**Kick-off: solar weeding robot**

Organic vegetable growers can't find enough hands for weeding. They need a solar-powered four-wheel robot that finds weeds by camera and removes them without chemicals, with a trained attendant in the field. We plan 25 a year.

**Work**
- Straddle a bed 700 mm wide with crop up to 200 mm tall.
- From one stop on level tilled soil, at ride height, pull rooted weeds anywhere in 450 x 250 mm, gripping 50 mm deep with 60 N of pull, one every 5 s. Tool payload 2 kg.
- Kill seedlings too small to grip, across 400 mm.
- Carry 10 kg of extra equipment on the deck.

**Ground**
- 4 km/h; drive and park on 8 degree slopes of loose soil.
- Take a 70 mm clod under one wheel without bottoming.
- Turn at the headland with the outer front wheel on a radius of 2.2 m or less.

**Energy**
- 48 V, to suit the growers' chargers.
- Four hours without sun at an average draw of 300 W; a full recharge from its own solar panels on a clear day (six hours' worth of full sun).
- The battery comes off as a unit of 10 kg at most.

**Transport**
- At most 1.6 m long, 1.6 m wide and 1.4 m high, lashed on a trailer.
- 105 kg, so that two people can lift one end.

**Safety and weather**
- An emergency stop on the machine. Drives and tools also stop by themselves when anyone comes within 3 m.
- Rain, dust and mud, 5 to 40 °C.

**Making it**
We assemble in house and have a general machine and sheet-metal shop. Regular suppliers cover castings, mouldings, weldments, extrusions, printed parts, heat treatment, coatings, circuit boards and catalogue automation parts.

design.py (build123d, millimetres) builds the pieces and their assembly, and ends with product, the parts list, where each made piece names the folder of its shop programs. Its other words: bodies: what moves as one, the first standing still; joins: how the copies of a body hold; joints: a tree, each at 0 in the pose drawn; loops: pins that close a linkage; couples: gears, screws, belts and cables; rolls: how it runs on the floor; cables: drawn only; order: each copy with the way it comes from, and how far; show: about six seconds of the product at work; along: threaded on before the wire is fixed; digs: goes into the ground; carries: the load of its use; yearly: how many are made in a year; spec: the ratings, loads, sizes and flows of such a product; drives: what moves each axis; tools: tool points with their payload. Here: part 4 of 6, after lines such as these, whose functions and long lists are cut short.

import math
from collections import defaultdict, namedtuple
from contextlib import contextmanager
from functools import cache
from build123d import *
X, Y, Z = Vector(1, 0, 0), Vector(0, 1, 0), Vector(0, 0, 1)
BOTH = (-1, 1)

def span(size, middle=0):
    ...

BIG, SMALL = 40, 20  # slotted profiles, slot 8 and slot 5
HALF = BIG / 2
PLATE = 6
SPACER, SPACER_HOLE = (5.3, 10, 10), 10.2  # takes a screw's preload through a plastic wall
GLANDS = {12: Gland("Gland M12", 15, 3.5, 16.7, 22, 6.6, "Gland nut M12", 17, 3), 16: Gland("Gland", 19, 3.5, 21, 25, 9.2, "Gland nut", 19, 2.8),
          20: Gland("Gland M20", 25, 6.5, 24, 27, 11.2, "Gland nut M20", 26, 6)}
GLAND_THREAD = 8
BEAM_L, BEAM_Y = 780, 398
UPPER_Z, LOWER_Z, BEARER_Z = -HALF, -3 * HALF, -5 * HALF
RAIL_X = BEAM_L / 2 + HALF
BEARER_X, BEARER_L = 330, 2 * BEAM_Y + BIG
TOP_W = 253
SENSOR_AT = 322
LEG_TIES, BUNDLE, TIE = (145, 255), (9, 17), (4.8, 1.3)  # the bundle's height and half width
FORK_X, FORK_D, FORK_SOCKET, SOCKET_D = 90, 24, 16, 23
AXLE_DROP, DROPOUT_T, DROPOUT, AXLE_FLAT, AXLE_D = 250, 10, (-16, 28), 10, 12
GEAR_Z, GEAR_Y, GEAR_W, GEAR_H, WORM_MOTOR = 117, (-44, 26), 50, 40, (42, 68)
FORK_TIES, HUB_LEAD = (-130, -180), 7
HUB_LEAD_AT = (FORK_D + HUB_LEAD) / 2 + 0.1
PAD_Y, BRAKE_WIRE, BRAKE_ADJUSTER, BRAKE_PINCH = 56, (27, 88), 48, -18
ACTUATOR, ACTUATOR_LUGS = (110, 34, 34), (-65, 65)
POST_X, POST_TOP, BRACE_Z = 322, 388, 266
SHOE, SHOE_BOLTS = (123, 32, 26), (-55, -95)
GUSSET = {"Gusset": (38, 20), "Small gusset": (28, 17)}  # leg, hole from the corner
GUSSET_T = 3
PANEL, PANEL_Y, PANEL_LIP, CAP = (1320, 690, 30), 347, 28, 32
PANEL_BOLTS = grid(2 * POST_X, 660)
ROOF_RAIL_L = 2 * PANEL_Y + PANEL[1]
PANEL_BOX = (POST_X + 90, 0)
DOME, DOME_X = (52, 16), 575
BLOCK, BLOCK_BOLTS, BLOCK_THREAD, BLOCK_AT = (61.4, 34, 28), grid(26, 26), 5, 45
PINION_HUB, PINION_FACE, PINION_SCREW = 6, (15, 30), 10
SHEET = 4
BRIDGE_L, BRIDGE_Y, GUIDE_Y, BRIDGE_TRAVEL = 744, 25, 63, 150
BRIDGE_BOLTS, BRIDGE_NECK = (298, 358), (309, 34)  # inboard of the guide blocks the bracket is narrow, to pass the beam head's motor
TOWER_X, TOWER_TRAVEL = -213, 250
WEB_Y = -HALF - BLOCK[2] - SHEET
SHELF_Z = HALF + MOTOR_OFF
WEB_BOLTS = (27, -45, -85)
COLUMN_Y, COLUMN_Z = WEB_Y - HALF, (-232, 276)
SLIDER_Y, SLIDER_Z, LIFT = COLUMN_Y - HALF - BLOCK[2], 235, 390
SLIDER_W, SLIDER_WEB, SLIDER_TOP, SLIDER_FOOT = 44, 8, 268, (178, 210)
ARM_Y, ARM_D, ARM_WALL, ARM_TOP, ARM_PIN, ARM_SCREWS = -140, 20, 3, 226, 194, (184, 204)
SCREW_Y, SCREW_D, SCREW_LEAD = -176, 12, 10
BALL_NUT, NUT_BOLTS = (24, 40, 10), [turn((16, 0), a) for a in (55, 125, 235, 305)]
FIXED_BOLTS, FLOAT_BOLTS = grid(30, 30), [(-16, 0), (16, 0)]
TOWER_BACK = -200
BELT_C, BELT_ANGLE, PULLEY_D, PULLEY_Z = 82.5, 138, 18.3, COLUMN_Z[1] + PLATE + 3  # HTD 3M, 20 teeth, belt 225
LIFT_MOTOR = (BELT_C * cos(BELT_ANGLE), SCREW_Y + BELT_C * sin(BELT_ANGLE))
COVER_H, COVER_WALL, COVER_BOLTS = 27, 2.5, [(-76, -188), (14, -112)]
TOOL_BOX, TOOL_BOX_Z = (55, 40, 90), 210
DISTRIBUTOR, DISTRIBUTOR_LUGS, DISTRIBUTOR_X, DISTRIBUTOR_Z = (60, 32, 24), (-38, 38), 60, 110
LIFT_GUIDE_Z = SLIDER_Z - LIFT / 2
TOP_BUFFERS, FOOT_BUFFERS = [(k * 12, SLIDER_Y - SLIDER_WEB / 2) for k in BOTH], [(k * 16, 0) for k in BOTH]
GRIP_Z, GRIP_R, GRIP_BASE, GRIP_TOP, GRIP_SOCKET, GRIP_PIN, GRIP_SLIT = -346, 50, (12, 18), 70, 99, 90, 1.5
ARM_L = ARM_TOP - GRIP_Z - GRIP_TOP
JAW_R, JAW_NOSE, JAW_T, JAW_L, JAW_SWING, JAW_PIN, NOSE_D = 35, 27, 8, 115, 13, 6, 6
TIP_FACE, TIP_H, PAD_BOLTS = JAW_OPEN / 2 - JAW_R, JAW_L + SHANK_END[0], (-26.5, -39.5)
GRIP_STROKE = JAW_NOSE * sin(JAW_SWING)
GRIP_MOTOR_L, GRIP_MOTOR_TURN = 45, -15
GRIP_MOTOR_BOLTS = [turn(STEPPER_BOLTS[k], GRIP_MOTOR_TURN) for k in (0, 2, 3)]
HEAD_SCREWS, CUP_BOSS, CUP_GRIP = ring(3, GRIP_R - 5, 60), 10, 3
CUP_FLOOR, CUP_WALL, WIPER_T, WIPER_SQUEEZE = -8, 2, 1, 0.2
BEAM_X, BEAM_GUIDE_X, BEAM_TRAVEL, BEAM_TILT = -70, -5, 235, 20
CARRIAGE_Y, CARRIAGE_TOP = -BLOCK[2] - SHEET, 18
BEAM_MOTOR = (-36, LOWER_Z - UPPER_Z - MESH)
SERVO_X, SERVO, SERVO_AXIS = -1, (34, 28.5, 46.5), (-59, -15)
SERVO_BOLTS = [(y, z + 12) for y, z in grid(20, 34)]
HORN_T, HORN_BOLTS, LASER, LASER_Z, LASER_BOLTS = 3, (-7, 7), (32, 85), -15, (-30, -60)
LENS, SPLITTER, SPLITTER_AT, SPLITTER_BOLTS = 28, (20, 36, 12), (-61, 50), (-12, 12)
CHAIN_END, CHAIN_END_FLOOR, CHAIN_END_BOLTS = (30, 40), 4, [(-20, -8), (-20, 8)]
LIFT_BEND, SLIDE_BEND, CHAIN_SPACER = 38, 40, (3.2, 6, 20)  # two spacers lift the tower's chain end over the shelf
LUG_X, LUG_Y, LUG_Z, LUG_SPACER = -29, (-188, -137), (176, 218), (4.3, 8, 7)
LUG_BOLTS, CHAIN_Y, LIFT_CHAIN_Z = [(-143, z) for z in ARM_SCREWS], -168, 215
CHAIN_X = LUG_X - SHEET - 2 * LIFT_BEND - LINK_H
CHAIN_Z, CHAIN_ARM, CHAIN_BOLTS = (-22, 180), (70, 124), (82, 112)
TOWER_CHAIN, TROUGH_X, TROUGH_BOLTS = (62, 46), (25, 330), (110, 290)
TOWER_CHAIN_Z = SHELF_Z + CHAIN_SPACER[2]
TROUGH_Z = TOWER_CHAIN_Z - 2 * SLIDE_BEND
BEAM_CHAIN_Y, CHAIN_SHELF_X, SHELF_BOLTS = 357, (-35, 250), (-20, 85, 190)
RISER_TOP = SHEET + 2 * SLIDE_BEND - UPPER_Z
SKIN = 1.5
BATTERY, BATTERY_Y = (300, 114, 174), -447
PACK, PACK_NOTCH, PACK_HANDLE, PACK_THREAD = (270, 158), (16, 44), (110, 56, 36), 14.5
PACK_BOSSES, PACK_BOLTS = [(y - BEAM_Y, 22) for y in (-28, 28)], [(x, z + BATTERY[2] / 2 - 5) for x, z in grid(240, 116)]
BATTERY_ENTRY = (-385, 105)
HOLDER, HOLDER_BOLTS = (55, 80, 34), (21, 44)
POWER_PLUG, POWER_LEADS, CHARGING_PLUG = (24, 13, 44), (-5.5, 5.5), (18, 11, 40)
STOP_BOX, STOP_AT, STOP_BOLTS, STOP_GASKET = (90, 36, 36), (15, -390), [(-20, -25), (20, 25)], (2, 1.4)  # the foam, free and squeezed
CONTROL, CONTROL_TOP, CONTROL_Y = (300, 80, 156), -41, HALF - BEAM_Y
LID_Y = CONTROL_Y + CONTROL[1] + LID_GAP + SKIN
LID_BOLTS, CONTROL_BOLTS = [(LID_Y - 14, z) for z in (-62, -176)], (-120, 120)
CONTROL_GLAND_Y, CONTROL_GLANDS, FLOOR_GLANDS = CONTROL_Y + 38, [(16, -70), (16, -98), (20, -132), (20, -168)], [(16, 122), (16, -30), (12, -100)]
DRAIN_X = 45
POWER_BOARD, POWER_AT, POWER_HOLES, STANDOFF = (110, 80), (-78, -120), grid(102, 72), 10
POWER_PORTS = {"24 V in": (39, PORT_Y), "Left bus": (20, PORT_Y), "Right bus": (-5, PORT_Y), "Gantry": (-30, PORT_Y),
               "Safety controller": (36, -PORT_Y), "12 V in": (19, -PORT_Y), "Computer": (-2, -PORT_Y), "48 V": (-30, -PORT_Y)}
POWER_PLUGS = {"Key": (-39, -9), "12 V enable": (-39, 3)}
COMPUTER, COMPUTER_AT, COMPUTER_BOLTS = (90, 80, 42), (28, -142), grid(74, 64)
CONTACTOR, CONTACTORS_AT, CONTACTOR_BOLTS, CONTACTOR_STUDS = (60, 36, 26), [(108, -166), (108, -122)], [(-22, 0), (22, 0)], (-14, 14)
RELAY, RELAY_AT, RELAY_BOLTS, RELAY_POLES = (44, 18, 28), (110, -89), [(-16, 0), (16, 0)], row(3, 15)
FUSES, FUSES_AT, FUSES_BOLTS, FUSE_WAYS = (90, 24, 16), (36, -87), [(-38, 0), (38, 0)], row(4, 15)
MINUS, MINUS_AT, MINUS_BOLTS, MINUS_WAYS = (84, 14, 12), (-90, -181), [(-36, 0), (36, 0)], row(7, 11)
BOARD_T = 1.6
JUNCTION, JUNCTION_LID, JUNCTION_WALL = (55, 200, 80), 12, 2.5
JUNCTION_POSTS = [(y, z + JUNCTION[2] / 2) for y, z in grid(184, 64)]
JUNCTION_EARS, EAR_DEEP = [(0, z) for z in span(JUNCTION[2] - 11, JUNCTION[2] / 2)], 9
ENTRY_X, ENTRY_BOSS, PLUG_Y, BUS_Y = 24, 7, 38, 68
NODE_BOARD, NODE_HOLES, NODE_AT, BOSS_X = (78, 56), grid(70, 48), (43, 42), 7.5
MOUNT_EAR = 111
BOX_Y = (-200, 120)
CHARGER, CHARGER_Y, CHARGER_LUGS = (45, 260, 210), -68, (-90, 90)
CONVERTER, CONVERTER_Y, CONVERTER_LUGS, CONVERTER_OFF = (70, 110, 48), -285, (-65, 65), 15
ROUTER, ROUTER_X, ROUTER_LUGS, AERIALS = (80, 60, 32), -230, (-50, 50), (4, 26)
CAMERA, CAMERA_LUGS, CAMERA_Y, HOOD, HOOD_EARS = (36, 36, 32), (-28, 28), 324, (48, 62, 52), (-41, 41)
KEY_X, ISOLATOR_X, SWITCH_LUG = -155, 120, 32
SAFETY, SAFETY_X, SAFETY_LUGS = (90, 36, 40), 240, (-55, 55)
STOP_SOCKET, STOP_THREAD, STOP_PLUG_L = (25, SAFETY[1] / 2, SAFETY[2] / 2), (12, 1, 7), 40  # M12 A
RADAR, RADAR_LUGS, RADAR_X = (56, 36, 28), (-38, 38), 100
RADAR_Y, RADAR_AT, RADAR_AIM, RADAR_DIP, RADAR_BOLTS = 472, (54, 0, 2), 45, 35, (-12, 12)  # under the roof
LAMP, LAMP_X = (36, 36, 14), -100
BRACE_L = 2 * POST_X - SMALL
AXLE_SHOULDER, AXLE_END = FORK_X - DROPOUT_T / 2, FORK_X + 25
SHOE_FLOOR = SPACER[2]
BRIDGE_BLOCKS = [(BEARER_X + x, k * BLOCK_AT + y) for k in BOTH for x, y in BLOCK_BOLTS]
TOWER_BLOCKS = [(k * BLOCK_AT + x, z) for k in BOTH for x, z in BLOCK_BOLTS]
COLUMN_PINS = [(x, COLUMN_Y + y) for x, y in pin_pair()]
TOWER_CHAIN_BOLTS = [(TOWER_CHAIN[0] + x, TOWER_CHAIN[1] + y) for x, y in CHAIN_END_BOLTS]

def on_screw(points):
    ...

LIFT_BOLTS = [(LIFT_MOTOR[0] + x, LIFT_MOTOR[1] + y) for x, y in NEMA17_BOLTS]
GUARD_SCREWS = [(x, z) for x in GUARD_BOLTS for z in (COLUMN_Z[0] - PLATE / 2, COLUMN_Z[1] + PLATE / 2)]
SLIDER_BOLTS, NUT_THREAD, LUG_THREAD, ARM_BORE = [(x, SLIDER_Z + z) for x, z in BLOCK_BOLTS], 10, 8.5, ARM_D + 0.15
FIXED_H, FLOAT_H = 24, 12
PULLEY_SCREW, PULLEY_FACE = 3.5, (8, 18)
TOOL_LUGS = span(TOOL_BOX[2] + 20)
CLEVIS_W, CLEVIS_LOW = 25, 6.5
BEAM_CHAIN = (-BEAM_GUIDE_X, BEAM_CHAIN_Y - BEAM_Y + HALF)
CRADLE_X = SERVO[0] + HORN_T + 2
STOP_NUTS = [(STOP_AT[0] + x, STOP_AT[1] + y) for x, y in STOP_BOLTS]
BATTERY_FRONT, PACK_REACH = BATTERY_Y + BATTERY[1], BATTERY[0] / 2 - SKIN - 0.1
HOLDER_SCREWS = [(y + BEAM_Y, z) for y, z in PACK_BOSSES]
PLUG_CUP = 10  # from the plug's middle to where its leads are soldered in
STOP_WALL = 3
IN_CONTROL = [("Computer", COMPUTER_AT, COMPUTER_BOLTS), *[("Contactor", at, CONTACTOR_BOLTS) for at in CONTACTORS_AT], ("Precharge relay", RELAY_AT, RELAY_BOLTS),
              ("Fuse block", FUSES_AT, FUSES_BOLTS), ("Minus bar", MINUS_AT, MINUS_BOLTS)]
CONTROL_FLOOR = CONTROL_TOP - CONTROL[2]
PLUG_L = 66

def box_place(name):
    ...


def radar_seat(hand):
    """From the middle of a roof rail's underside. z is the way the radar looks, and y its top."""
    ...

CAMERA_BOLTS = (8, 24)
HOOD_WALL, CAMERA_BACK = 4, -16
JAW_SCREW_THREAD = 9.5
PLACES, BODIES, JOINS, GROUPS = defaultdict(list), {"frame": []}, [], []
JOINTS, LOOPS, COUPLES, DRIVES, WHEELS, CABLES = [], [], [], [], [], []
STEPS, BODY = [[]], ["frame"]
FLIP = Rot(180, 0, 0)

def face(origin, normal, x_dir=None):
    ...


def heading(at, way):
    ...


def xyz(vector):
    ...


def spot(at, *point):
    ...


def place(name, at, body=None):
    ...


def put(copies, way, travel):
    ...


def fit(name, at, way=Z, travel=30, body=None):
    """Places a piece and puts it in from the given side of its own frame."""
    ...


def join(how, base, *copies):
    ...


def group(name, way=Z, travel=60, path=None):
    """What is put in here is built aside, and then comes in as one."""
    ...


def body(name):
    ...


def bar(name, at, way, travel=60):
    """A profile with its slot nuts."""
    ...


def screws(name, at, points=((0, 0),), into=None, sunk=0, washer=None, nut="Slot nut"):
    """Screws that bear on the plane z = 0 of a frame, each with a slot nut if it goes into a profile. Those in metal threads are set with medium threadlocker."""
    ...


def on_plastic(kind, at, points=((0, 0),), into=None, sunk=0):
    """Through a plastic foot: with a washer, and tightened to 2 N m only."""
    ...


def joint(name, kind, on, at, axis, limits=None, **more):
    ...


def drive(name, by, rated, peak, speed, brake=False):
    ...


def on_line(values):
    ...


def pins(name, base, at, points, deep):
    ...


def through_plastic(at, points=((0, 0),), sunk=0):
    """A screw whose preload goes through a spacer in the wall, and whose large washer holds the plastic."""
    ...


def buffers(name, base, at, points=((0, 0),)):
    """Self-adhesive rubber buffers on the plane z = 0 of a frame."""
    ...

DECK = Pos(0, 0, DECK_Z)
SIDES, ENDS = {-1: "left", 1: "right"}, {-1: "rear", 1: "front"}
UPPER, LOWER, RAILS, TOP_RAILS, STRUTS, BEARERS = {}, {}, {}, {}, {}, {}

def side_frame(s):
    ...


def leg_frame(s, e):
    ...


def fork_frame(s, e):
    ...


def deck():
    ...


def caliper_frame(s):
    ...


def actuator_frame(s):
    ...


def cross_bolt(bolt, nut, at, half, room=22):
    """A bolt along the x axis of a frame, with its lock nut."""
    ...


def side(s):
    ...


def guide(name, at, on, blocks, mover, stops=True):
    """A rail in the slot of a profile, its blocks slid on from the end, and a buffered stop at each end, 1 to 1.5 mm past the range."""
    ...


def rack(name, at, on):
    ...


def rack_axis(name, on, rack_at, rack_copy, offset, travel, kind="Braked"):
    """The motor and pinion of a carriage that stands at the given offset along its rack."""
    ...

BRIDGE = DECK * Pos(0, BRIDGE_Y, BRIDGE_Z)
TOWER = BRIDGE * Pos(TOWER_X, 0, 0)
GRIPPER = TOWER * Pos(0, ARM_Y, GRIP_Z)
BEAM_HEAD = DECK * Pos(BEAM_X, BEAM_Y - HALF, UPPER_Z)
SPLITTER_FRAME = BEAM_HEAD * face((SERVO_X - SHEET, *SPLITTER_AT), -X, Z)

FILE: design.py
DISTRIBUTORS = {"bridge": BRIDGE * face((DISTRIBUTOR_X, 0, -HALF), -Z, X), "tower": TOWER * face((HALF, COLUMN_Y, DISTRIBUTOR_Z), X, Z)}
# The fixed and the moving end of each energy chain
CHAINS = {"tower": (BRIDGE * Pos(*TOWER_CHAIN, TROUGH_Z), TOWER * Pos(*TOWER_CHAIN, TOWER_CHAIN_Z)),
          "lift": (TOWER * face((CHAIN_X, CHAIN_Y, LIFT_CHAIN_Z - LIFT / 2), X, Z), TOWER * face((LUG_X - SHEET, CHAIN_Y, LIFT_CHAIN_Z), -X, Z)),
          "beam slide": (DECK * Pos(0, BEAM_CHAIN_Y, SHEET), BEAM_HEAD * Pos(*BEAM_CHAIN, RISER_TOP))}


def chain_end(at, wall=None, screw="Button screw M3x12"):
    """On tapped holes, or with nuts behind a wall."""
    fit("Chain end", at, Z, 18)
    screws(screw if wall else "Button screw M3x8", at * Pos(0, 0, CHAIN_END_FLOOR), CHAIN_END_BOLTS)
    if wall:
        put([place("Lock nut M3", at * Pos(*p, -wall) * FLIP) for p in CHAIN_END_BOLTS], heading(at, -Z), 8)


def bridge():
    # The right guide is set against the bearer's edge with a gauge. The left one is tightened while the bridge is run along it
    for s in BOTH:
        guide("Short guide", DECK * face((s * BEARER_X, GUIDE_Y, BEARER_Z + HALF), Z, Y), BEARERS[s], span(2 * BLOCK_AT, BRIDGE_Y - GUIDE_Y), "bridge")
    rack_at = DECK * face((BEARER_X - HALF, GUIDE_Y, BEARER_Z), -X, Y)
    teeth = rack("Short rack", rack_at, BEARERS[1])
    with body("bridge"):
        with group("bridge", path=[-X * (PINION_FACE[1] - PINION_FACE[0] + 0.5), Z * 160]):
            beam = bar("Bridge", BRIDGE * face((-BRIDGE_L / 2, 0, 0), X, Y), Z)
            for a in (0, 180):
                fit("Bridge bracket", BRIDGE * Rot(0, 0, a), -Z)
                screws("Button screw M6x14", BRIDGE * Rot(0, 0, a) * Pos(0, 0, -HALF - SHEET) * FLIP, on_line(BRIDGE_BOLTS), beam)
            rack_axis("bridge", "frame", rack_at, teeth, BRIDGE_Y - GUIDE_Y, BRIDGE_TRAVEL)
        for a in (0, 180):
            screws("Button screw M4x8", BRIDGE * Rot(0, 0, a) * Pos(0, 0, -HALF), BRIDGE_BLOCKS)
        guide("Bridge guide", BRIDGE * face((0, -HALF, 0), -Y, X), beam, span(2 * BLOCK_AT, TOWER_X), "tower")
        rack_at = BRIDGE * Pos(0, 0, HALF)
        teeth = rack("Long rack", rack_at, beam)
        with group("chain trough", Y, 30):
            fit("Chain trough", BRIDGE)
            chain_end(CHAINS["tower"][0], SKIN)
        screws("Button screw M5x12", BRIDGE * face((0, HALF + SKIN, 0), Y, X), on_line(TROUGH_BOLTS), beam)
        lugged("Distributor", DISTRIBUTORS["bridge"], DISTRIBUTOR_LUGS, beam)
    with body("tower"):
        with group("tower", Z, 470):
            column = bar("Column", TOWER * Pos(0, COLUMN_Y, COLUMN_Z[0]), Z)
            lift(column)
            with group("tower carriage", Y):
                fit("Tower carriage", TOWER)
                put([place("Spacer 3x20", TOWER * Pos(*p, SHELF_Z)) for p in TOWER_CHAIN_BOLTS], Z, 12)
                chain_end(CHAINS["tower"][1], CHAIN_SPACER[2] + SHEET, "Cap screw M3x35")
                rack_axis("tower", "bridge", rack_at, teeth, TOWER_X, TOWER_TRAVEL)
            screws("Button screw M6x14", TOWER * face((0, WEB_Y + SHEET, 0), Y, Z), on_line(WEB_BOLTS), column)
        screws("Button screw M4x8", TOWER * face((0, WEB_Y, 0), -Y, X), TOWER_BLOCKS)


def end_plate(name, z, way):
    """A plate on one end of the column, pinned and screwed. Gives the frame of its outer face."""
    inner = TOWER * Pos(0, 0, z)
    with group(name.lower(), way, 50):
        copy = fit(name, inner * Pos(0, 0, min(0, way.Z * PLATE)))
        pins("Spring pin 6x30", copy, inner * face((0, 0, 0), -way, X), [(x, -way.Z * y) for x, y in COLUMN_PINS], PLATE)
        if way.Z < 0:
            join("press", copy, fit("Arm bush", inner * Pos(0, ARM_Y, 0), Z, 12))
            buffers("Buffer 12x6", fit("Floating bearing", inner * Pos(0, SCREW_Y, 0)), inner * Pos(0, SCREW_Y, FLOAT_H), FOOT_BUFFERS)
            screws("Button screw M4x12", inner * Pos(0, SCREW_Y, -PLATE) * FLIP, FLOAT_BOLTS)
        else:
            buffers("Buffer 12x6", copy, inner * FLIP, [(x, -y) for x, y in TOP_BUFFERS])
    screws("Button screw M8x20", inner * face((0, COLUMN_Y, way.Z * PLATE), way))
    return inner * Pos(0, 0, way.Z * PLATE)


def lift(column):
    """The slider meets buffers on the end plates 2 mm past its range. The sensor tells that the tool is up before the robot drives."""
    guide("Lift guide", TOWER * face((0, COLUMN_Y - HALF, LIFT_GUIDE_Z), -Y, Z), column, [SLIDER_Z - LIFT_GUIDE_Z], "lift", stops=False)
    with body("lift"):
        fit("Slider", TOWER, -Y)
        screws("Cap screw M4x12", TOWER * face((0, SLIDER_Y - SLIDER_WEB, 0), -Y, X), SLIDER_BOLTS)
        put([place("Spacer 4x7", TOWER * face((LUG_X, *p), X)) for p in LUG_BOLTS], -X, 12)
        fit("Chain lug", TOWER, -X)
        screws("Button screw M4x18", TOWER * face((LUG_X - SHEET, 0, 0), -X, -Y), [(-y, z) for y, z in LUG_BOLTS])
        chain_end(CHAINS["lift"][1])
    end_plate("Tower foot", COLUMN_Z[0], -Z)
    screw_at = TOWER * Pos(0, SCREW_Y, 0)
    nut_at = screw_at * Pos(0, 0, SLIDER_FOOT[1])
    ball = [place("Ball screw", screw_at, "lift screw"), place("Ball nut", nut_at, "lift"), place("Screw bearing", screw_at * Pos(0, 0, COLUMN_Z[1]))]
    put(ball, Z, 460)
    with body("lift"):
        screws("Button screw M4x18", nut_at * Pos(0, 0, BALL_NUT[2]), NUT_BOLTS)
    top = end_plate("Tower top", COLUMN_Z[1], Z)
    screws("Button screw M4x12", top, on_screw(FIXED_BOLTS))
    motor_at = TOWER * Pos(*LIFT_MOTOR, COLUMN_Z[1])
    motor = [place("Lift motor", motor_at), place("Lift rotor", motor_at, "lift rotor")]
    put(motor, -Z, 32)
    screws("Button screw M3x12", top, LIFT_BOLTS, washer="Large washer M3")
    pulleys = []
    for name, p in (("lift rotor", LIFT_MOTOR), ("lift screw", (0, SCREW_Y))):
        with body(name):
            pulleys.append(fit("Pulley", TOWER * Pos(*p, PULLEY_Z)))
            screws("Set screw M4x6", TOWER * Pos(*p, PULLEY_Z) * face((9.5, 0, PULLEY_SCREW), X))
        joint(name, "hinge", "tower", TOWER * Pos(*p, PULLEY_Z), Z)
    belt = place("Belt", screw_at * Pos(0, 0, PULLEY_Z) * Rot(0, 0, BELT_ANGLE))
    STEPS[-1].append({"put": [belt], "in_place": "threaded"})  # laid on with the motor loose, and tensioned by shifting it
    fit("Belt cover", top)
    screws("Cap screw M4x12", top * Pos(0, 0, PLATE), COVER_BOLTS)
    fit("Screw guard", TOWER, -Y, 55)
    screws("Button screw M3x8", TOWER * face((0, TOWER_BACK - SKIN, 0), -Y, X), GUARD_SCREWS)
    with group("chain guide", -X, 30):
        fit("Chain guide", TOWER)
        chain_end(CHAINS["lift"][0], SHEET)
    on_plastic("Button", TOWER * face((-HALF - PLATE, COLUMN_Y, 0), -X, Z), on_line(CHAIN_BOLTS), column)
    sensor = TOWER * face((HALF, COLUMN_Y, SLIDER_Z), -X, -Z)
    fit("Home sensor", sensor, -Z)
    on_plastic("Button", sensor * Pos(0, 0, -PLATE) * FLIP, into=column)
    lugged("Tool driver", TOWER * face((0, WEB_Y, TOOL_BOX_Z), Y, Z), TOOL_LUGS, column)
    lugged("Distributor", DISTRIBUTORS["tower"], DISTRIBUTOR_LUGS, column)
    joint("lift", "slide", "tower", nut_at, Z, (-LIFT, 0))
    COUPLES.append({"follows": "lift screw", "drive": "lift", "ratio": -360 / SCREW_LEAD, "between": ball[:2], "unit": True})
    COUPLES.append({"follows": "lift rotor", "drive": "lift screw", "between": pulleys, "belt": belt})
    drive("lift", motor, 110, 300, 500, brake=True)


def gripper():
    with body("lift"):
        with group("gripper on its arm", -Z, ARM_L + 10):
            fit("Gripper base", GRIPPER)
            motor = [place("Grip motor", GRIPPER * Pos(0, 0, GRIP_BASE[1]) * Rot(0, 0, GRIP_MOTOR_TURN)), place("Grip rod", GRIPPER, "grip")]
            put(motor, Z, 30)
            screws("Button screw M4x12", GRIPPER * Pos(0, 0, GRIP_BASE[0]) * FLIP, [(x, -y) for x, y in GRIP_MOTOR_BOLTS])
            fit("Spool", GRIPPER, -Z, 20, "grip")
            joint("grip", "slide", "lift", GRIPPER, Z, (0, GRIP_STROKE))
            drive("grip", motor, 400, 700, 20)
            pivots = {f"jaw {k + 1}": GRIPPER * Rot(0, 0, 120 * k) * Pos(JAW_R, 0, 0) * Rot(90, 0, 0) for k in range(3)}
            for name, pivot in pivots.items():
                with group(name, heading(pivot, X), 40), body(name):
                    join("press", fit("Jaw", pivot), fit("Jaw bush", pivot * Pos(0, 0, -JAW_T / 2), Z, 10))
                fit("Shoulder screw", pivot * Pos(0, 0, CLEVIS_W / 2), Z, CLEVIS_W + JAW_SCREW_THREAD + 1)
                fit("Lock nut M5", pivot * Pos(0, 0, -CLEVIS_W / 2) * FLIP, Z, 11)
                joint(name, "hinge", "lift", pivot, Z)
                LOOPS.append({"between": ["grip", name], "type": "slot", "at": spot(pivot, -JAW_NOSE, 0, 0), "axis": xyz(heading(pivot, Z)), "along": xyz(heading(pivot, X))})
            fit("Gripper head", GRIPPER, Z, 50)
            with group("gripper cup", -Z, 62):
                join("glue", fit("Gripper cup", GRIPPER), fit("Jaw wiper", GRIPPER * Pos(0, 0, CUP_FLOOR)))
            screws("Tapping screw M2.9x16", GRIPPER * Pos(0, 0, GRIP_BASE[0] - CUP_GRIP) * FLIP, [(x, -y) for x, y in HEAD_SCREWS], sunk=20)
            for name, pivot in pivots.items():
                with body(name):
                    fit("Jaw tip", pivot * face((TIP_FACE, -JAW_L, 0), X, -Z), -Y, 30)
                    screws("Button screw M4x16", pivot * face((TIP_FACE, 0, 0), -X, Y), on_line(PAD_BOLTS))
            arm = fit("Tool arm", GRIPPER * Pos(0, 0, GRIP_TOP), Z, 40)
            cross_bolt("Button screw M5x35", "Lock nut M5", GRIPPER * Pos(0, 0, GRIP_PIN), 14)
        join("press", arm, fit("Arm plug", TOWER * Pos(0, ARM_Y, ARM_TOP), Z, 10))
        across = TOWER * face((0, ARM_Y, 0), X, Z)
        screws("Button screw M5x40", across * Pos(ARM_PIN, 0, SLIDER_W / 2))
        screws("Set screw M5x6", across * Pos(0, 0, ARM_D / 2 + 6), on_line(ARM_SCREWS), sunk=6)  # they take the play out of the slider's bore


def beam_head():
    guide("Beam guide", DECK * face((BEAM_GUIDE_X, BEAM_Y - HALF, UPPER_Z), -Y, X), UPPER[1], [BEAM_X - BEAM_GUIDE_X], "beam slide")
    rack_at = DECK * face((BEAM_GUIDE_X + BEAM_MOTOR[0], BEAM_Y - HALF, LOWER_Z), -Y, -X)
    teeth = rack("Long rack", rack_at, LOWER[1])
    axis = BEAM_HEAD * Pos(SERVO_X, *SERVO_AXIS)
    with body("beam slide"):
        with group("beam carriage", -Y, 50):
            fit("Beam carriage", BEAM_HEAD)
            rack_axis("beam slide", "frame", rack_at, teeth, BEAM_GUIDE_X - BEAM_X, BEAM_TRAVEL, "Axis")
        front = BEAM_HEAD * face((0, CARRIAGE_Y, 0), -Y, X)
        screws("Button screw M4x8", front, BLOCK_BOLTS[:2])
        with group("servo bracket", -Y, 30):
            fit("Servo bracket", BEAM_HEAD)
            fit("Lead splitter", SPLITTER_FRAME)
            screws("Button screw M3x20", SPLITTER_FRAME * Pos(0, 0, SPLITTER[2]), on_line(SPLITTER_BOLTS))
            put([place("Lock nut M3", SPLITTER_FRAME * Pos(x, 0, -SHEET) * FLIP) for x in SPLITTER_BOLTS], X, 8)
        screws("Cap screw M4x12", front * Pos(0, 0, SHEET), BLOCK_BOLTS[2:])
        chain_end(CHAINS["beam slide"][1], SHEET)
        servo = [place("Tilt servo", axis), place("Tilt horn", axis, "beam tilt")]
        put(servo, X, 30)
        screws("Button screw M3x8", axis * face((-SHEET, 0, 0), -X, -Y), SERVO_BOLTS, sunk=70)
    with body("beam tilt"):
        with group("beam module", X, 30):
            fit("Beam cradle", axis)
            fit("Beam module", axis, X)
            screws("Button screw M3x8", axis * face((CRADLE_X, 0, 0), -X, Z), on_line(LASER_BOLTS))
        screws("Button screw M3x8", axis * face((CRADLE_X + SHEET, 0, 0), X, Y), on_line(HORN_BOLTS))
    with group("chain shelf", Y, 90):
        fit("Chain shelf", DECK)
        chain_end(CHAINS["beam slide"][0])
    screws("Button screw M5x14", DECK * Pos(0, BEAM_Y, SHEET), on_line(SHELF_BOLTS), UPPER[1])
    joint("beam tilt", "hinge", "beam slide", axis, X, (-BEAM_TILT, BEAM_TILT))
    drive("beam tilt", servo, 0.8, 3, 270)


def lugged(name, at, lugs, on, *with_it, plastic=False):
    put([place(n, at) for n in (name, *with_it)], heading(at, Z), 30)
    if plastic:
        on_plastic("Button", at * Pos(0, 0, PLATE), on_line(lugs), on)
    else:
        screws("Button screw M6x16", at * Pos(0, 0, PLATE), on_line(lugs), on)


def pressed(name, base, frames, way=Z):
    copies = [place(name, at) for at in frames]
    put(copies, heading(frames[0], way), 12)
    join("press", base, *copies)


def gland(d, at, wall, *unit, room=10):
    """A threaded body through a wall, with its nut behind."""
    put([place(name, at) for name in unit or [GLANDS[d].name]], heading(at, Z), 36)
    fit(GLANDS[d].nut, at * Pos(0, 0, -wall) * FLIP, Z, room)


STOP_FRAME = DECK * Pos(*STOP_AT, BATTERY[2])
BATTERY_PLUG, CHARGE_PLUG = DECK * Pos(-190, -454, 24) * Rot(0, -8, 0), DECK * Pos(-135, -402, -106) * Rot(0, -60, 0)
SAFETY_FRAME = DECK * face((SAFETY_X, CONTROL_Y, UPPER_Z), Y, -X)
STOP_PLUG = SAFETY_FRAME * face(STOP_SOCKET, Y, X)


def battery_entry(k):
    return DECK * face((k * BATTERY[0] / 2, *BATTERY_ENTRY), k * X, Y)


def battery():
    """With its three plugs pulled and the four side screws out, it lifts off the beam. The pack then comes out behind the lid; with the grommets popped, its plugs follow through their holes."""
    with group("battery", Z, 40):
        box = fit("Battery box", DECK)
        pressed("Clinch nut M4", box, [DECK * face((*p, BATTERY[2] - SKIN), -Z) for p in STOP_NUTS])
        for k in BOTH:
            join("snap", box, fit("Grommet", battery_entry(k), Z, 8))
        join("glue", box, fit("Stop gasket", STOP_FRAME))
        with group("stop button", Z, 20):
            fit("Stop housing", STOP_FRAME)
            gland(16, STOP_FRAME * face((STOP_BOX[0] / 2, 0, STOP_BOX[2] / 2), X, Z), STOP_WALL, "Stop switch", "Stop button", room=32)
            gland(12, STOP_FRAME * face((-STOP_BOX[0] / 2, 0, STOP_BOX[2] / 2), -X, Z), STOP_WALL)
        screws("Button screw M4x10", STOP_FRAME * Pos(0, 0, STOP_WALL), STOP_BOLTS)
        fit("Battery pack", DECK, Y, 120)
        lid = DECK * face((0, BATTERY_FRONT + SKIN, 0), -Y, X)
        fit("Battery lid", lid, -Z)
        screws("Button screw M5x10", lid * Rot(0, 180, 0), PACK_BOLTS)
    for k in BOTH:
        at = DECK * Pos(k * BATTERY[0] / 2, -BEAM_Y, 0) * Rot(0, 0, 90 - 90 * k)
        fit("Battery holder", at)
        through_plastic(at * Plane.YZ.offset(SPACER[2]).location, HOLDER_SCREWS)
        on_plastic("Cap", at * Pos(0, 0, PLATE), on_line(HOLDER_BOLTS), UPPER[-1], 30)
    fit("Power plug", BATTERY_PLUG, -Y)
    fit("Charging plug", CHARGE_PLUG, -Y)


def on_back(at, y, way=Y):
    """A place on the control box's back."""
    return DECK * face((at[0], CONTROL_Y + y, at[1]), way, -X)


def in_floor(x):
    return DECK * face((x, CONTROL_GLAND_Y, CONTROL_FLOOR), -Z, X)


def control_box():
    with group("control box", Y, 40):
        box = fit("Control box", DECK)
        pressed("Standoff M3x10", box, [on_back(POWER_AT, 0) * Pos(*p) for p in POWER_HOLES], -Z)
        for k in BOTH:
            pressed("Clinch nut M4", box, [DECK * face((k * (CONTROL[0] / 2 - SKIN), *p), -k * X) for p in LID_BOLTS])
            for d, z in CONTROL_GLANDS:
                gland(d, DECK * face((k * CONTROL[0] / 2, CONTROL_GLAND_Y, z), k * X, Y), SKIN)
        for d, x in FLOOR_GLANDS:
            gland(d, in_floor(x), SKIN)
        gland(12, in_floor(DRAIN_X), SKIN, "Drain vent")
        fit("Power board", on_back(POWER_AT, STANDOFF), Z, 80)
        screws("Button screw M3x6", on_back(POWER_AT, STANDOFF + BOARD_T), POWER_HOLES)
        for name, at, bolts in IN_CONTROL:
            fit(name, on_back(at, SKIN), Z, 80)
            screws("Button screw M4x8", on_back(at, 0, -Y), bolts)
    screws("Button screw M6x12", on_back((0, LOWER_Z), SKIN), on_line(CONTROL_BOLTS), LOWER[-1], 80)
    with group("control lid", Y, 25):
        lid = fit("Control lid", DECK)
        join("glue", lid, fit("Lid gasket", DECK * face((0, LID_Y - SKIN, CONTROL_TOP - CONTROL[2] / 2), -Y, X)))
    for k in BOTH:
        screws("Button screw M4x8", DECK * face((k * (CONTROL[0] / 2 + SKIN), 0, 0), k * X, k * Y), [(k * y, z) for y, z in LID_BOLTS])


def mount_frame(s, y):
    """An upright box's foot on a side rail; without y, the tilted one's on the top rail."""
    return (side_frame(s) * Pos(0, 0, TOP_W + HALF) if y is None else DECK * Pos(s * RAIL_X, y, 0)) * Rot(0, 0, 90 - 90 * s)


def box_frame(s, y):
    return mount_frame(s, y) * box_place("Tilted box bracket" if y is None else "Box bracket")


def entry_frame(s, y, at):
    """An entry in a box's floor, by its place toward the robot's front; z points out."""
    return box_frame(s, y) * face((ENTRY_X, s * at, 0), -Z, X)


def junction(s, y, boards=("Node board", "Wheel driver"), foremost="Gland M20", middle="Gland"):
    mount, box = mount_frame(s, y), box_frame(s, y)
    upright = lambda x, k=1: box * face((x, 0, 0), k * X, k * Y)
    with group(f"junction box {len(PLACES['Junction box']) + 1}", heading(mount, Z), 70):
        fit("Junction box", box)
        for name, k in zip(boards, (1, -1)):
            at = upright(BOSS_X) * Pos(k * NODE_AT[0], NODE_AT[1])
            fit(name, at, Z, 45)
            screws("Button screw M3x6", at * Pos(0, 0, BOARD_T), NODE_HOLES)
        put([place("Box plug", box * Pos(ENTRY_X, k * PLUG_Y)) for k in BOTH], heading(box, -Z), 12)
        put([place(name, entry_frame(s, y, at)) for name, at in (("Gland M20", -BUS_Y), (middle, 0), (foremost, BUS_Y))], heading(box, -Z), 12)
        fit("Junction lid", box, X)
        screws("Button screw M4x20", upright(JUNCTION[0]), JUNCTION_POSTS + JUNCTION_EARS)
        put([place("Tilted box bracket" if y is None else "Box bracket", mount)], heading(box, -X), 40)
        screws("Button screw M4x12", upright(-SHEET, -1), JUNCTION_POSTS)
    on_plastic("Button", mount * Pos(0, 0, PLATE), [(0, k * MOUNT_EAR) for k in BOTH], TOP_RAILS[s] if y is None else RAILS[s])


CHARGER_FRAME = DECK * Pos(-BEARER_X - HALF, CHARGER_Y, BEARER_Z)


def electrics():
    lugged("Router", DECK * face((ROUTER_X, CONTROL_Y, UPPER_Z), Y, -X), ROUTER_LUGS, UPPER[-1])
    battery()
    control_box()
    put([place(name, CHARGER_FRAME) for name in ("Charger", "Charger sink")], -Z, 45)
    screws("Button screw M6x16", CHARGER_FRAME * face((-PLATE, 0, 0), -X, Y), on_line(CHARGER_LUGS), BEARERS[-1])
    lugged("Down camera", DECK * face((0, BEAM_Y, LOWER_Z - HALF), -Z, X), CAMERA_LUGS, LOWER[1])
    for x, unit in ((KEY_X, ("Key switch", "Key")), (ISOLATOR_X, ("Isolator", "Isolator lever"))):
        lugged(unit[0], DECK * face((x, -BEAM_Y - HALF, UPPER_Z), -Y, X), span(2 * SWITCH_LUG), UPPER[-1], unit[1], plastic=True)
    for s in BOTH:
        under = DECK * face((s * BEARER_X, CONVERTER_Y, BEARER_Z - HALF), -Z, Y)
        fit("Converter 24 V" if s < 0 else "Converter 12 V", Pos(s * CONVERTER_OFF, 0, 0) * under)
        screws("Button screw M6x16", under * Pos(0, 0, PLATE), on_line(CONVERTER_LUGS), BEARERS[s])
        hood = DECK * Pos(s * RAIL_X, CAMERA_Y, 0)
        with group(f"{SIDES[s]} camera", Z, 30):
            fit("Camera hood", hood)
            fit("Front camera", hood * face((0, CAMERA_BACK, HOOD[2] - HOOD_WALL - CAMERA[1] / 2), Y, -X), Z, 55)
            screws("Button screw M3x8", hood * Pos(0, CAMERA_BACK, HOOD[2]), [(0, y) for y in CAMERA_BOLTS])
        on_plastic("Button", hood * Pos(0, 0, PLATE), [(0, y) for y in HOOD_EARS], RAILS[s])
        junction(s, None, foremost="Gland M20" if s < 0 else "Blanking plug")
        junction(s, BOX_Y[0])
    junction(-1, BOX_Y[1], ("Beam board", "Network switch"), "Triple gland M20", "Twin gland M16")
    lugged("Safety controller", SAFETY_FRAME, SAFETY_LUGS, UPPER[-1])
    fit("Stop plug", STOP_PLUG, Z, 12)
    lugged("Warning lamp", DECK * face((LAMP_X, BEAM_Y, LOWER_Z - HALF), -Z, X), CAMERA_LUGS, LOWER[1], plastic=True)
    over_beam = DECK * face((RADAR_X, BEAM_Y, LOWER_Z - HALF), -Z, X)
    fit("Safety radar", over_beam)
    screws("Button screw M5x16", over_beam * Pos(0, 0, PLATE), on_line(RADAR_LUGS), LOWER[1])


def gusset(name, at, under, beside, base_screw="Button screw M5x8"):
    """x runs along what it stands on, z along what it leans against."""
    fit(name, at, X + Z, 20)
    screws(base_screw, at * Pos(GUSSET[name][1], 0, GUSSET_T), into=under, sunk=30)
    screws("Button screw M5x8", at * face((GUSSET_T, 0, GUSSET[name][1]), X), into=beside, sunk=30)


def panel_frame(e):
    return DECK * Pos(0, e * PANEL_Y, POST_TOP + SMALL)


AERIAL = DECK * Pos(DOME_X, 0, POST_TOP + SMALL + PANEL[2] - 0.5)


def radar_foot(s, e):
    return DECK * Pos(s * POST_X, e * RADAR_Y, POST_TOP) * Rot(0, 0, 90 - 90 * e)


def radar_frame(s, e):
    return radar_foot(s, e) * radar_seat(-s * e)

def roof_radar(s, e, rail):
    """Each of the four looks along one side of the robot and past the next one's back, so their fields overlap all round and reach under the roof."""
    foot, at = radar_foot(s, e), radar_frame(s, e)
    with group(f"{ENDS[e]} {SIDES[s]} radar", -Z, 40):
        bracket = fit("Side radar bracket" if s == e else "End radar bracket", foot)
        pressed("Insert M5", bracket, [at * Pos(u, 0, 0) for u in RADAR_LUGS])
        fit("Safety radar", at)
        screws("Button screw M5x16", at * Pos(0, 0, PLATE), on_line(RADAR_LUGS))
    screws("Button screw M5x10", foot * Pos(0, 0, -SHEET) * FLIP, [(0, y) for y in RADAR_BOLTS], rail, washer="Large washer M5")


def roof():
    posts, rails = {}, {}
    for e in BOTH:
        for s in BOTH:
            at = DECK * Pos(s * POST_X, e * BEAM_Y, 0) * Rot(0, 0, 90 - 90 * s)
            with group(f"{ENDS[e]} {SIDES[s]} post", Z, 20):
                shoe = fit("Post shoe", at)
                pressed("Insert M5", shoe, [at * Pos(-SMALL / 2 - GUSSET["Gusset"][1], 0, SHOE[2])])
                posts[s, e] = bar("Post", at * Pos(0, 0, SHOE[2]), Z, 20)
                through_plastic(at * Pos(0, 0, SHOE[2] - SHOE_FLOOR) * FLIP, sunk=SHOE[2] - SHOE_FLOOR)
                gusset("Gusset", at * Pos(-SMALL / 2, 0, SHOE[2]) * Rot(0, 0, 180), None, posts[s, e], "Button screw M5x10")
            on_plastic("Cap", at * Pos(0, 0, PLATE), on_line(SHOE_BOLTS), UPPER[e], 30)
        brace = bar("Brace", DECK * face((-BRACE_L / 2, e * BEAM_Y, BRACE_Z), X, Y), e * Y, 30)
        for s in BOTH:
            gusset("Small gusset", DECK * face((s * BRACE_L / 2, e * BEAM_Y, BRACE_Z - SMALL / 2), -Z, -s * X), brace, posts[s, e])
    for s in BOTH:
        rails[s] = bar("Roof rail", DECK * face((s * POST_X, -ROOF_RAIL_L / 2, POST_TOP + SMALL / 2), Y, X), Z, 20)
        for e in BOTH:
            for k in BOTH:
                gusset("Gusset", DECK * face((s * POST_X, e * BEAM_Y + k * SMALL / 2, POST_TOP), -Z, k * Y), rails[s], posts[s, e])
            roof_radar(s, e, rails[s])
    for e in BOTH:
        at = panel_frame(e)
        caps = [place("Panel cap", at * Pos(x * PANEL[0] / 2, y * PANEL[1] / 2) * Rot(0, 0, 90 * k)) for k, (x, y) in enumerate(((1, 1), (-1, 1), (-1, -1), (1, -1)))]
        frame, seal, laminate, box = (place(name, at) for name in ("Panel frame", "Panel seal", "Panel laminate", "Panel box"))
        put([frame, seal, laminate, box, *caps], Z, 20)
        join("glue", laminate, box, seal)
        join("glue", frame, seal, *caps)  # the caps come clipped on
        screws("Button screw M5x30", at * Pos(0, 0, -SMALL) * FLIP, PANEL_BOLTS)
    join("glue", frame, fit("Satellite aerial", AERIAL))  # by its adhesive pad, over the gap that its lead goes through


deck()
bridge()
gripper()
beam_head()
for hand_side in BOTH:
    side(hand_side)
electrics()
roof()


# ======== Cables
# 48 V, 60 A fuse in the pack > plug > isolator > two contactors in series > fuse block, in 10 mm2; back from the minus bar in 10 mm2. The isolator makes the whole control box dead.
#   Fuse block > 25 A for each side's bus (2.5 mm2) > two wheel drivers > hub motors, 7 A, 10 A peak; and > 15 A > the 24 V converter. Before the contactors > power board, 5 A > the 12 V converter.
#   From the same fuse > 4.7 kilohm > key switch > the 12 V converter's enable input.
# 72 V, 5 A: both panels in series > the charger's switch > charger > charging plug > the pack's own charging port, 15 A. So it charges with key and isolator off. A mains charger fits that plug, and the larger battery plug fits neither.
# 24 V, 20 A: converter on the left bearer > power board > 10 A in each bus (1.5 mm2) > node boards > steering motors (3.5 A peak) and brake actuators (0.8 A); at the left bus's end > beam board > lamp, and by the lead splitter >
#   beam motor (2.8 A), tilt servo (0.7 A) and beam module (1.5 A), each on cores of its own. Power board > 15 A (2.5 mm2) > bridge distributor > 4 A > bridge motor, and > 15 A > tower distributor > 4 A > tower motor
#   (2.8 A each, drivers and brakes built in), and > 10 A > tool driver > lift motor (7 A peak), its brake, and grip motor (2 A).
# 12 V, 10 A: converter on the right bearer > power board > safety controller > radars, contactor coils and precharge relay; power board > computer > router and cameras in their data cables.
# Signals: CAN runs from the computer over the power board into both buses and the gantry cable, to every driver and board. Hall sensors and encoders of the hubs come back in the second orange cable,
#   steering encoders and home sensors in the blue leads. The beam board commands the tilt servo by RS-485 and the beam by PWM.
# Stop: both contacts of the stop button, both channels of the five radars, and the radio stop that the attendant carries go to the safety controller. So whoever comes within 4 m of its middle stops wheels, gantry and beam,
#   whatever the program does. Its first channel holds one contactor, its second the other and the precharge relay; it reads all three back, and tells the computer.
#   Either channel drops the 48 V and 24 V of all drives, so all brakes close; the computer stays on. It latches: nothing restarts until the attendant, outside the zone, resets it by the hand transmitter.
#   Then the first contactor and the relay close, and the PTC in series with them charges the drivers. A second later the other contactor closes, and only its coil voltage enables the 24 V converter.
# Beam: its 24 V also pass two relays in series on the beam board, which reads both back. Each coil lies in one channel of the safety controller.
#   The board pulls them only while the robot stands still within its slope limit. The first starts the lamp and sounder, the second opens the shutter 3 s later.
#   Past its focus the beam spreads by 41 mrad, so a glint of 2 % is under the eye's limit of 25 W/m2 after 2.4 m, inside the zone.


def cable(d, finish, *runs):
    """Each run is a body, a frame on it, and points in that frame."""
    stations = [(name, (at * Pos(*p)).position) for name, at, *points in runs for p in points]
    ways = [(b - a).normalized() for (_, a), (_, b) in zip(stations, stations[1:])]
    through = [[name, xyz(p), xyz((before + after).normalized())] for (name, p), before, after in zip(stations, [ways[0], *ways], [*ways, ways[-1]])]
    CABLES.append({"d": d, "finish": finish, "through": through})


def handed(k, *points):
    return [(k * x, y, z) for x, y, z in points]


def back(run):
    return (*run[:2], *run[:1:-1])


def on_deck(*points):
    return ("frame", DECK, *points)


def out_of(at, length, bore=(0, 0)):
    """Straight out through a gland or plug."""
    return ("frame", at, *[(*bore, z) for z in (-GLAND_THREAD - 2, length, length + 8)])


def from_box(s, y, at, bore=(0, 0)):
    return out_of(entry_frame(s, y, at), PLUG_L if abs(at) == PLUG_Y else GLANDS[20].high, bore)


def side_gland(k, n):
    return DECK * face((k * CONTROL[0] / 2, CONTROL_GLAND_Y, CONTROL_GLANDS[n][1]), k * X, Y)


def from_control(k, n):
    return out_of(side_gland(k, n), GLANDS[20].high)


def floor_gland(n):
    return in_floor(FLOOR_GLANDS[n][1])


def to_floor(n):
    return back(out_of(floor_gland(n), GLANDS[FLOOR_GLANDS[n][0]].high))


RED, ORANGE, DARK, BLUE, PALE, BLACK, YELLOW = "#c8201c plastic", "#ee6a1c plastic", "black rubber", "#1f4fa8 plastic", "#b9bdc0 plastic", "black plastic", "#e0c030 plastic"


def control_wiring():
    """Inside the control box the jackets end, and their cores go on to the terminals."""
    def terminal(at, x, z, high):
        return (on_back((at[0] + x, at[1] + z), SKIN + high)).position

    def port(name, x=0):
        """In the power board's own frame."""
        return (on_back(POWER_AT, STANDOFF) * Pos(*{**POWER_PORTS, **POWER_PLUGS}[name]) * Pos(x, 0, BOARD_T + 10)).position

    def inside(at):
        return (at * Pos(0, 0, -GLAND_THREAD - 2)).position

    def core(d, finish, a, b, lane):
        """From terminal to terminal, at the given height over the box's back."""
        rise = min(0.3, 14 / (b - a).length)
        over = [Vector(p.X, CONTROL_Y + lane, p.Z) for p in (a + (b - a) * t for t in (rise, 1.3 * rise, 1 - 1.3 * rise, 1 - rise))]
        cable(d, finish, ("frame", Pos(), *map(tuple, (a, *over, b))))

    (first_out, first_in), (second_in, second_out) = ([terminal(at, x, 0, CONTACTOR[2] + 8) for x in CONTACTOR_STUDS] for at in CONTACTORS_AT)
    fused = [terminal(FUSES_AT, x, 0, FUSES[2] + 12) for x in FUSE_WAYS]
    minus = [terminal(MINUS_AT, x, 0, MINUS[2] + 4) for x in MINUS_WAYS]
    relay_coil, relay_in, relay_out = (terminal(RELAY_AT, x, 0, RELAY[2] + 4) for x in RELAY_POLES[::-1])
    coils = [terminal(at, 25, 12, CONTACTOR[2]) for at in CONTACTORS_AT]
    computer = [terminal(COMPUTER_AT, x, z, COMPUTER[2]) for x, z in ((-36, 30), (-36, 10), (-36, -30), (36, 30))]
    left, right = ([inside(side_gland(k, n)) for n in range(4)] for k in BOTH)
    for a, b, lane in ((inside(floor_gland(0)), first_in, 41), (first_out, second_in, 48), (second_out, terminal(FUSES_AT, FUSES[0] / 2 - 5, 0, FUSES[2]), 46)):
        core(7, RED, a, b, lane)
    core(7, DARK, inside(floor_gland(1)), minus[6], 36)
    for a, way, lane in ((left[3], 0, 72), (left[2], 1, 67), (right[2], 2, 62)):
        core(4, RED, a, fused[way], lane)
    for a, way, lane in ((left[3], 0, 36), (left[2], 1, 46), (right[2], 4, 72), (right[3], 5, 67)):
        core(4, DARK, a, minus[way], lane)
    for a, name, lane in ((left[3], "24 V in", 56), (left[2], "Left bus", 44), (right[2], "Right bus", 76), (right[1], "Gantry", 56), (right[0], "Safety controller", 77), (right[3], "12 V in", 61)):
        core(5, PALE, a, port(name), lane)
    for a, x, lane in ((first_in, 7.6, 49), (right[3], 2.5, 55), (relay_out, -2.5, 51), (second_out, -7.6, 53)):
        core(2.5, RED, a, port("48 V", x), lane)
    core(2.5, RED, second_in, relay_in, 44)
    for b, lane in zip((*coils, relay_coil), (50, 42, 44)):  # coil and mirror contact
        core(3, DARK, right[0], b, lane)
    for a, b, lane in ((inside(floor_gland(2)), port("Key"), 66), (right[3], port("12 V enable"), 71), (left[3], coils[1], 62)):  # the converters' enable lines
        core(2.5, YELLOW, a, b, lane)
    core(2.5, YELLOW, right[0], computer[3], 58)
    for a, b, lane in ((left[0], computer[0], 62), (left[1], computer[1], 52), (port("Computer"), computer[2], 54)):
        core(4, BLUE, a, b, lane)


def wheel_cables(s, e):
    name, hand, leg_at, fork = f"{ENDS[e]} {SIDES[s]}", s * e, leg_frame(s, e), fork_frame(s, e)
    limb, carrier, source = f"{name} leg", f"{name} {'steering' if e > 0 else 'leg'}", BOX_Y[0] if e > 0 else None

    def down_leg(lane):
        """Along the leg's inner face, under both ties."""
        return (limb, leg_at, *handed(hand, (-38, 104, lane), *[(-HALF - 4.6, y + k * 4, lane) for y in LEG_TIES for k in BOTH], (-36, 290, lane)))

    def way_down(y, lane):
        """Through the side frame's window or behind it."""
        if e < 0:
            upper = handed(s, (50, y * 0.9 - 6, 176), (20, y * 0.4 - 20, 138 + lane), (-22, y * 0.25 - 38, 122 + lane), (-46, y * 0.15 - 58, 84 + lane), (-48, -84 - 0.6 * lane, 24 + lane))
        else:
            upper = handed(s, (-68, y * 0.8 + source + 24, 214), (-64, y * 0.3 - 130, 160 + lane), (-60, -30, 90 + 1.3 * lane), (-52, 62, 22 + 1.3 * lane))
        return ("frame", side_frame(s), *upper)

    splice = (-FORK_X - 19, 4, -110)
    for k in BOTH:
        lane = 4.1 * k * e
        if e < 0:
            loop = [(limb, leg_at, *handed(hand, (-37, 360, lane))), (carrier, fork, *handed(hand, (-48, 4 + lane, -6), (-84, 22 + lane, -18), (-108, 20 + lane, -55), splice))]
        else:
            loop = [(limb, leg_at, *handed(hand, (-52, 325, lane + 6))), (carrier, fork, *handed(hand, (-104, -70 - lane, 40 + lane), (-140, -24 + lane, 0), (-124, 6 + lane, -62), splice))]
        cable(8, ORANGE, from_box(s, source, k * PLUG_Y), way_down(k * PLUG_Y, lane), down_leg(lane), *loop)
    under_ties = [(-FORK_X - HUB_LEAD_AT, 0, z - k * 4) for z in FORK_TIES for k in BOTH]
    cable(HUB_LEAD, DARK, (carrier, fork, *handed(hand, splice, *under_ties, (-FORK_X - 26, 0, -202), (-AXLE_END - 32, 0, -AXLE_DROP + 22), (-AXLE_END - 12, 0, -AXLE_DROP), (-AXLE_END + 8, 0, -AXLE_DROP), (-32, 0, -AXLE_DROP))))
    if e < 0:  # the actuator's lead, its Bowden cable and the wire's free end
        actuator, (x, y), half, high = actuator_frame(s), BRAKE_WIRE, ACTUATOR[0] / 2, ACTUATOR[2] - 12
        cable(5, DARK, from_box(s, source, 0), ("frame", side_frame(s), *handed(s, (44, 4, 218), (14, 8, 204), (-30, 10, 214), (-HALF - high, 10, TOP_W - ACTUATOR[1] / 2))))
        cable(5, DARK, ("frame", actuator, (-half, 0, high), (-half - 26, 0, high)), ("frame", side_frame(s), *handed(s, (-46, -112, 215), (-50, -104, 110), (-48, -100, 36))), down_leg(12),
              (limb, leg_at, *handed(hand, (-30, 360, 24))), (limb, fork, *handed(hand, (-16, 26, 18), (14, 42, -14), (62, 30, -22), (94, 44, -56))),
              (limb, caliper_frame(s), (x, y - 4, hand * (BRAKE_ADJUSTER + 36)), (x, y, hand * BRAKE_ADJUSTER)))
        cable(1.6, "stainless steel", (limb, caliper_frame(s), (x, y, hand * BRAKE_ADJUSTER), (x, y, hand * (BRAKE_PINCH + 4.5))))
    else:  # one jacket to a moulded splitter on the leg
        trunk = down_leg(12)
        split = (limb, leg_at, trunk[-1])
        cable(7, DARK, from_box(s, source, 0), ("frame", side_frame(s), *handed(s, (-78, source + 14, 240), (-76, -130, 178), (-62, -28, 108), (-52, 66, 38))), trunk)
        cable(5, DARK, split, (limb, fork, *handed(hand, (-36, -122, 80), (-12, -136, 124), (0, GEAR_Y[0] - WORM_MOTOR[1], GEAR_Z + GEAR_H / 2 + 2))))
        cable(4, BLUE, split, (limb, fork, *handed(hand, (-40, -84, 84), (-36, -60, 150), (-8, -44, 170), (0, -19, GEAR_Z + GEAR_H + 3))))
        cable(4, BLUE, split, (limb, leg_at, *handed(hand, (-50, 296, -4), (-42, 298, -44), (-30, 330, -44), (-14, SENSOR_AT + 28, -HALF - 11))))


# Inside a junction box: from an entry to its terminal on a board, and how far over the box's back the wire runs
BOX_WIRES = [(RED, -BUS_Y, (-77, 38), 33), (YELLOW, -BUS_Y, (22, 19), 45), (RED, BUS_Y, (28, 19), 41), (ORANGE, -PLUG_Y, (-9, 30), 36), (ORANGE, PLUG_Y, (-9, 48), 34),
             (DARK, 0, (60, 19), 44), (BLUE, 0, (32, 65), 39), ("white plastic", 0, (66, 65), 44)]
BEAM_BOX_WIRES = [(RED, BUS_Y, (22, 19), 41), (DARK, -PLUG_Y, (56, 19), 33), (ORANGE, -PLUG_Y, (29, 65), 37), ("white plastic", -PLUG_Y, (55, 65), 45), (YELLOW, 0, (15, 65), 41),
                  (YELLOW, 0, (67, 65), 37), (BLUE, -BUS_Y, (-61, 58), 33), (BLUE, PLUG_Y, (-25, 24), 45)]


def supply_cables():
    for s in BOTH:
        # The bus enters the rear box and goes on to the tilted one
        cable(11, PALE, from_control(s, 2), on_deck(*handed(s, (228, -342, -144), (285, -344, -186), (380, -330, -184), (438, -282, -110))), back(from_box(s, BOX_Y[0], -BUS_Y)))
        cable(11, DARK, from_box(s, BOX_Y[0], BUS_Y), on_deck(*handed(s, (452, -126, -70), (474, -108, -116))), ("frame", side_frame(s), *handed(s, (6, -88, 182), (44, -74, 196))), back(from_box(s, None, -BUS_Y)))
        cable(11, DARK, from_control(s, 3), on_deck(*handed(s, (222, -332, -170), (268, -324, -150), (BEARER_X - HALF, -324, -144))))
        for y in (None, BOX_Y[0], BOX_Y[1])[:2 + (s < 0)]:
            for finish, entry, (a, z), x in BEAM_BOX_WIRES if y == BOX_Y[1] else BOX_WIRES:
                if (s, y, entry) != (1, None, BUS_Y):
                    cable(2.5, finish, ("frame", box_frame(s, y), (ENTRY_X, entry, GLAND_THREAD + 2), (x, entry + (a - entry) * 0.15, 19), (x, a - (a - entry) * 0.25, max(z - 4, 34)), (BOSS_X + 20, a, z + 1), (BOSS_X + 9, a, z)))
    cable(8, DARK, from_box(-1, None, BUS_Y), ("frame", side_frame(-1), (-42, 66, 200), (0, 62, 186)), on_deck((-468, 56, -108), (-448, 52, -66)), back(from_box(-1, BOX_Y[1], -BUS_Y)))
    # The battery's two leads
    isolator, notch = (ISOLATOR_X, -BEAM_Y - HALF - 16, UPPER_Z), PACK[0] / 2 - PACK_NOTCH[0] - BATTERY[0] / 2
    for k, finish, way in ((1, RED, [on_deck((-178, -452, -38), (-150, -444, -62), (-100, -432, -64), (50, -430, -60), (isolator[0] - 42, isolator[1], -34), (isolator[0] - 24, isolator[1], -24))]),
                           (-1, DARK, [on_deck((-188, -452, -44), (-170, -434, -130), (-110, -410, -222), (-48, -364, -256)), to_floor(1)])):
        lead = POWER_LEADS[k > 0]
        cable(7, finish, ("frame", battery_entry(-1), *[(0, 4 * k, z) for z in (notch, -10, 19, 27)]), on_deck((-200 + 4 * k, -398 - 3 * k, 101), (-204 + 5 * k, -428, 86)),
              ("frame", BATTERY_PLUG, *[(lead, 0, z) for z in (34, 20, PLUG_CUP)]))
        cable(7, finish, ("frame", BATTERY_PLUG, *[(lead, 0, z) for z in (-PLUG_CUP, -20, -30)]), *way)
    cable(7, RED, on_deck((isolator[0] + 10, isolator[1], UPPER_Z - 16), (134, -434, -70), (142, -420, -150), (138, -396, -232), (126, -360, -256)), to_floor(0))
    # The key goes to the power board; the stop button, by its plug, and the contactors to the safety controller
    cable(4, DARK, on_deck((KEY_X + 14, -BEAM_Y - HALF - 8, UPPER_Z - 16), (KEY_X + 16, -428, -66), (-136, -424, -130), (-126, -392, -206), (-116, -384, -244), (-104, -358, -252)), to_floor(2))
    under, inner = UPPER_Z - SAFETY[1] / 2, CONTROL_Y + SAFETY[2] / 2
    cable(5, DARK, ("frame", STOP_FRAME, *[(x, 0, STOP_BOX[2] / 2) for x in (STOP_BOX[0] / 2 - 32, -STOP_BOX[0] / 2 - 20, -STOP_BOX[0] / 2 - 28)], (-96, 22, 16), (-92, 58, 9)),
          on_deck((-62, -322, 160), (-30, -324, 124), (40, -324, 96), (150, -324, 88), (200, -342, 84)), ("frame", STOP_PLUG, (0, 0, STOP_PLUG_L + 18), (0, 0, STOP_PLUG_L)))
    cable(8, DARK, from_control(1, 0), on_deck((208, -346, -62), (SAFETY_X - 20, inner + 6, under)))
    # The charger's lead, and the panels' leads with their plugs
    cable(8, PALE, on_deck((-328, CHARGER_Y - CHARGER[1] / 2, -290), (-326, -240, -290), (-290, -330, -260), (-222, -388, -160), (-190, -400, -104)), ("frame", CHARGE_PLUG, *[(0, 0, z) for z in (32, 20, PLUG_CUP)]))
    cable(8, PALE, ("frame", CHARGE_PLUG, *[(0, 0, z) for z in (-PLUG_CUP, -20, -32)]),
          on_deck((-76, -398, -170), (-20, -394, -204), (110, -392, -200), (168, -404, -160), (182, -434, -90), (186, -446, -10), (202, -436, 70), (204, -398, 102)),
          ("frame", battery_entry(1), *[(0, 0, z) for z in (33, 25, -10, notch)]))
    under, outlet = POST_TOP + SMALL, PANEL_BOX[0] - 45
    for k, (e, way) in enumerate(((-1, [(352, -290, under - 14), (376, -214, under - 26)]), (1, [(352, 250, under - 10), (348, 0, under - 14), (350, -120, under - 14)]))):
        top, low = (377 - 18 * k, -188 - 4 * k, 300), (357 - 18 * k, -232 - 4 * k, 200)
        cable(6, DARK, on_deck((outlet, e * PANEL_Y, under + 12), (outlet - 12, e * PANEL_Y, under + 8), *way, (top[0] + 8, top[1] + 12, 345), top))
        cable(18, BLACK, on_deck(top, low))
        cable(6, DARK, on_deck(low, (low[0] - 12, low[1] - 34, 130), (314, -338 - 8 * k, 30), (312, -350 - 8 * k, -44), (280, -360 - 8 * k, -86), (250, -364 - 8 * k, -140), (190, -366 - 8 * k, -214), (100, -368 - 8 * k, -222),
                               (-150, -366 - 8 * k, -226), (-270, -330 - 8 * k, -300 - 8 * k), (-328, -240, -312 - 8 * k), (-328, CHARGER_Y - CHARGER[1] / 2, -312 - 8 * k)))
    cable(6, DARK, on_deck((outlet + 45, 50 - PANEL_Y, under + 12), (outlet + 45, -60, under - 12), (outlet + 45, 60, under - 12), (outlet + 45, PANEL_Y - 50, under + 12)))
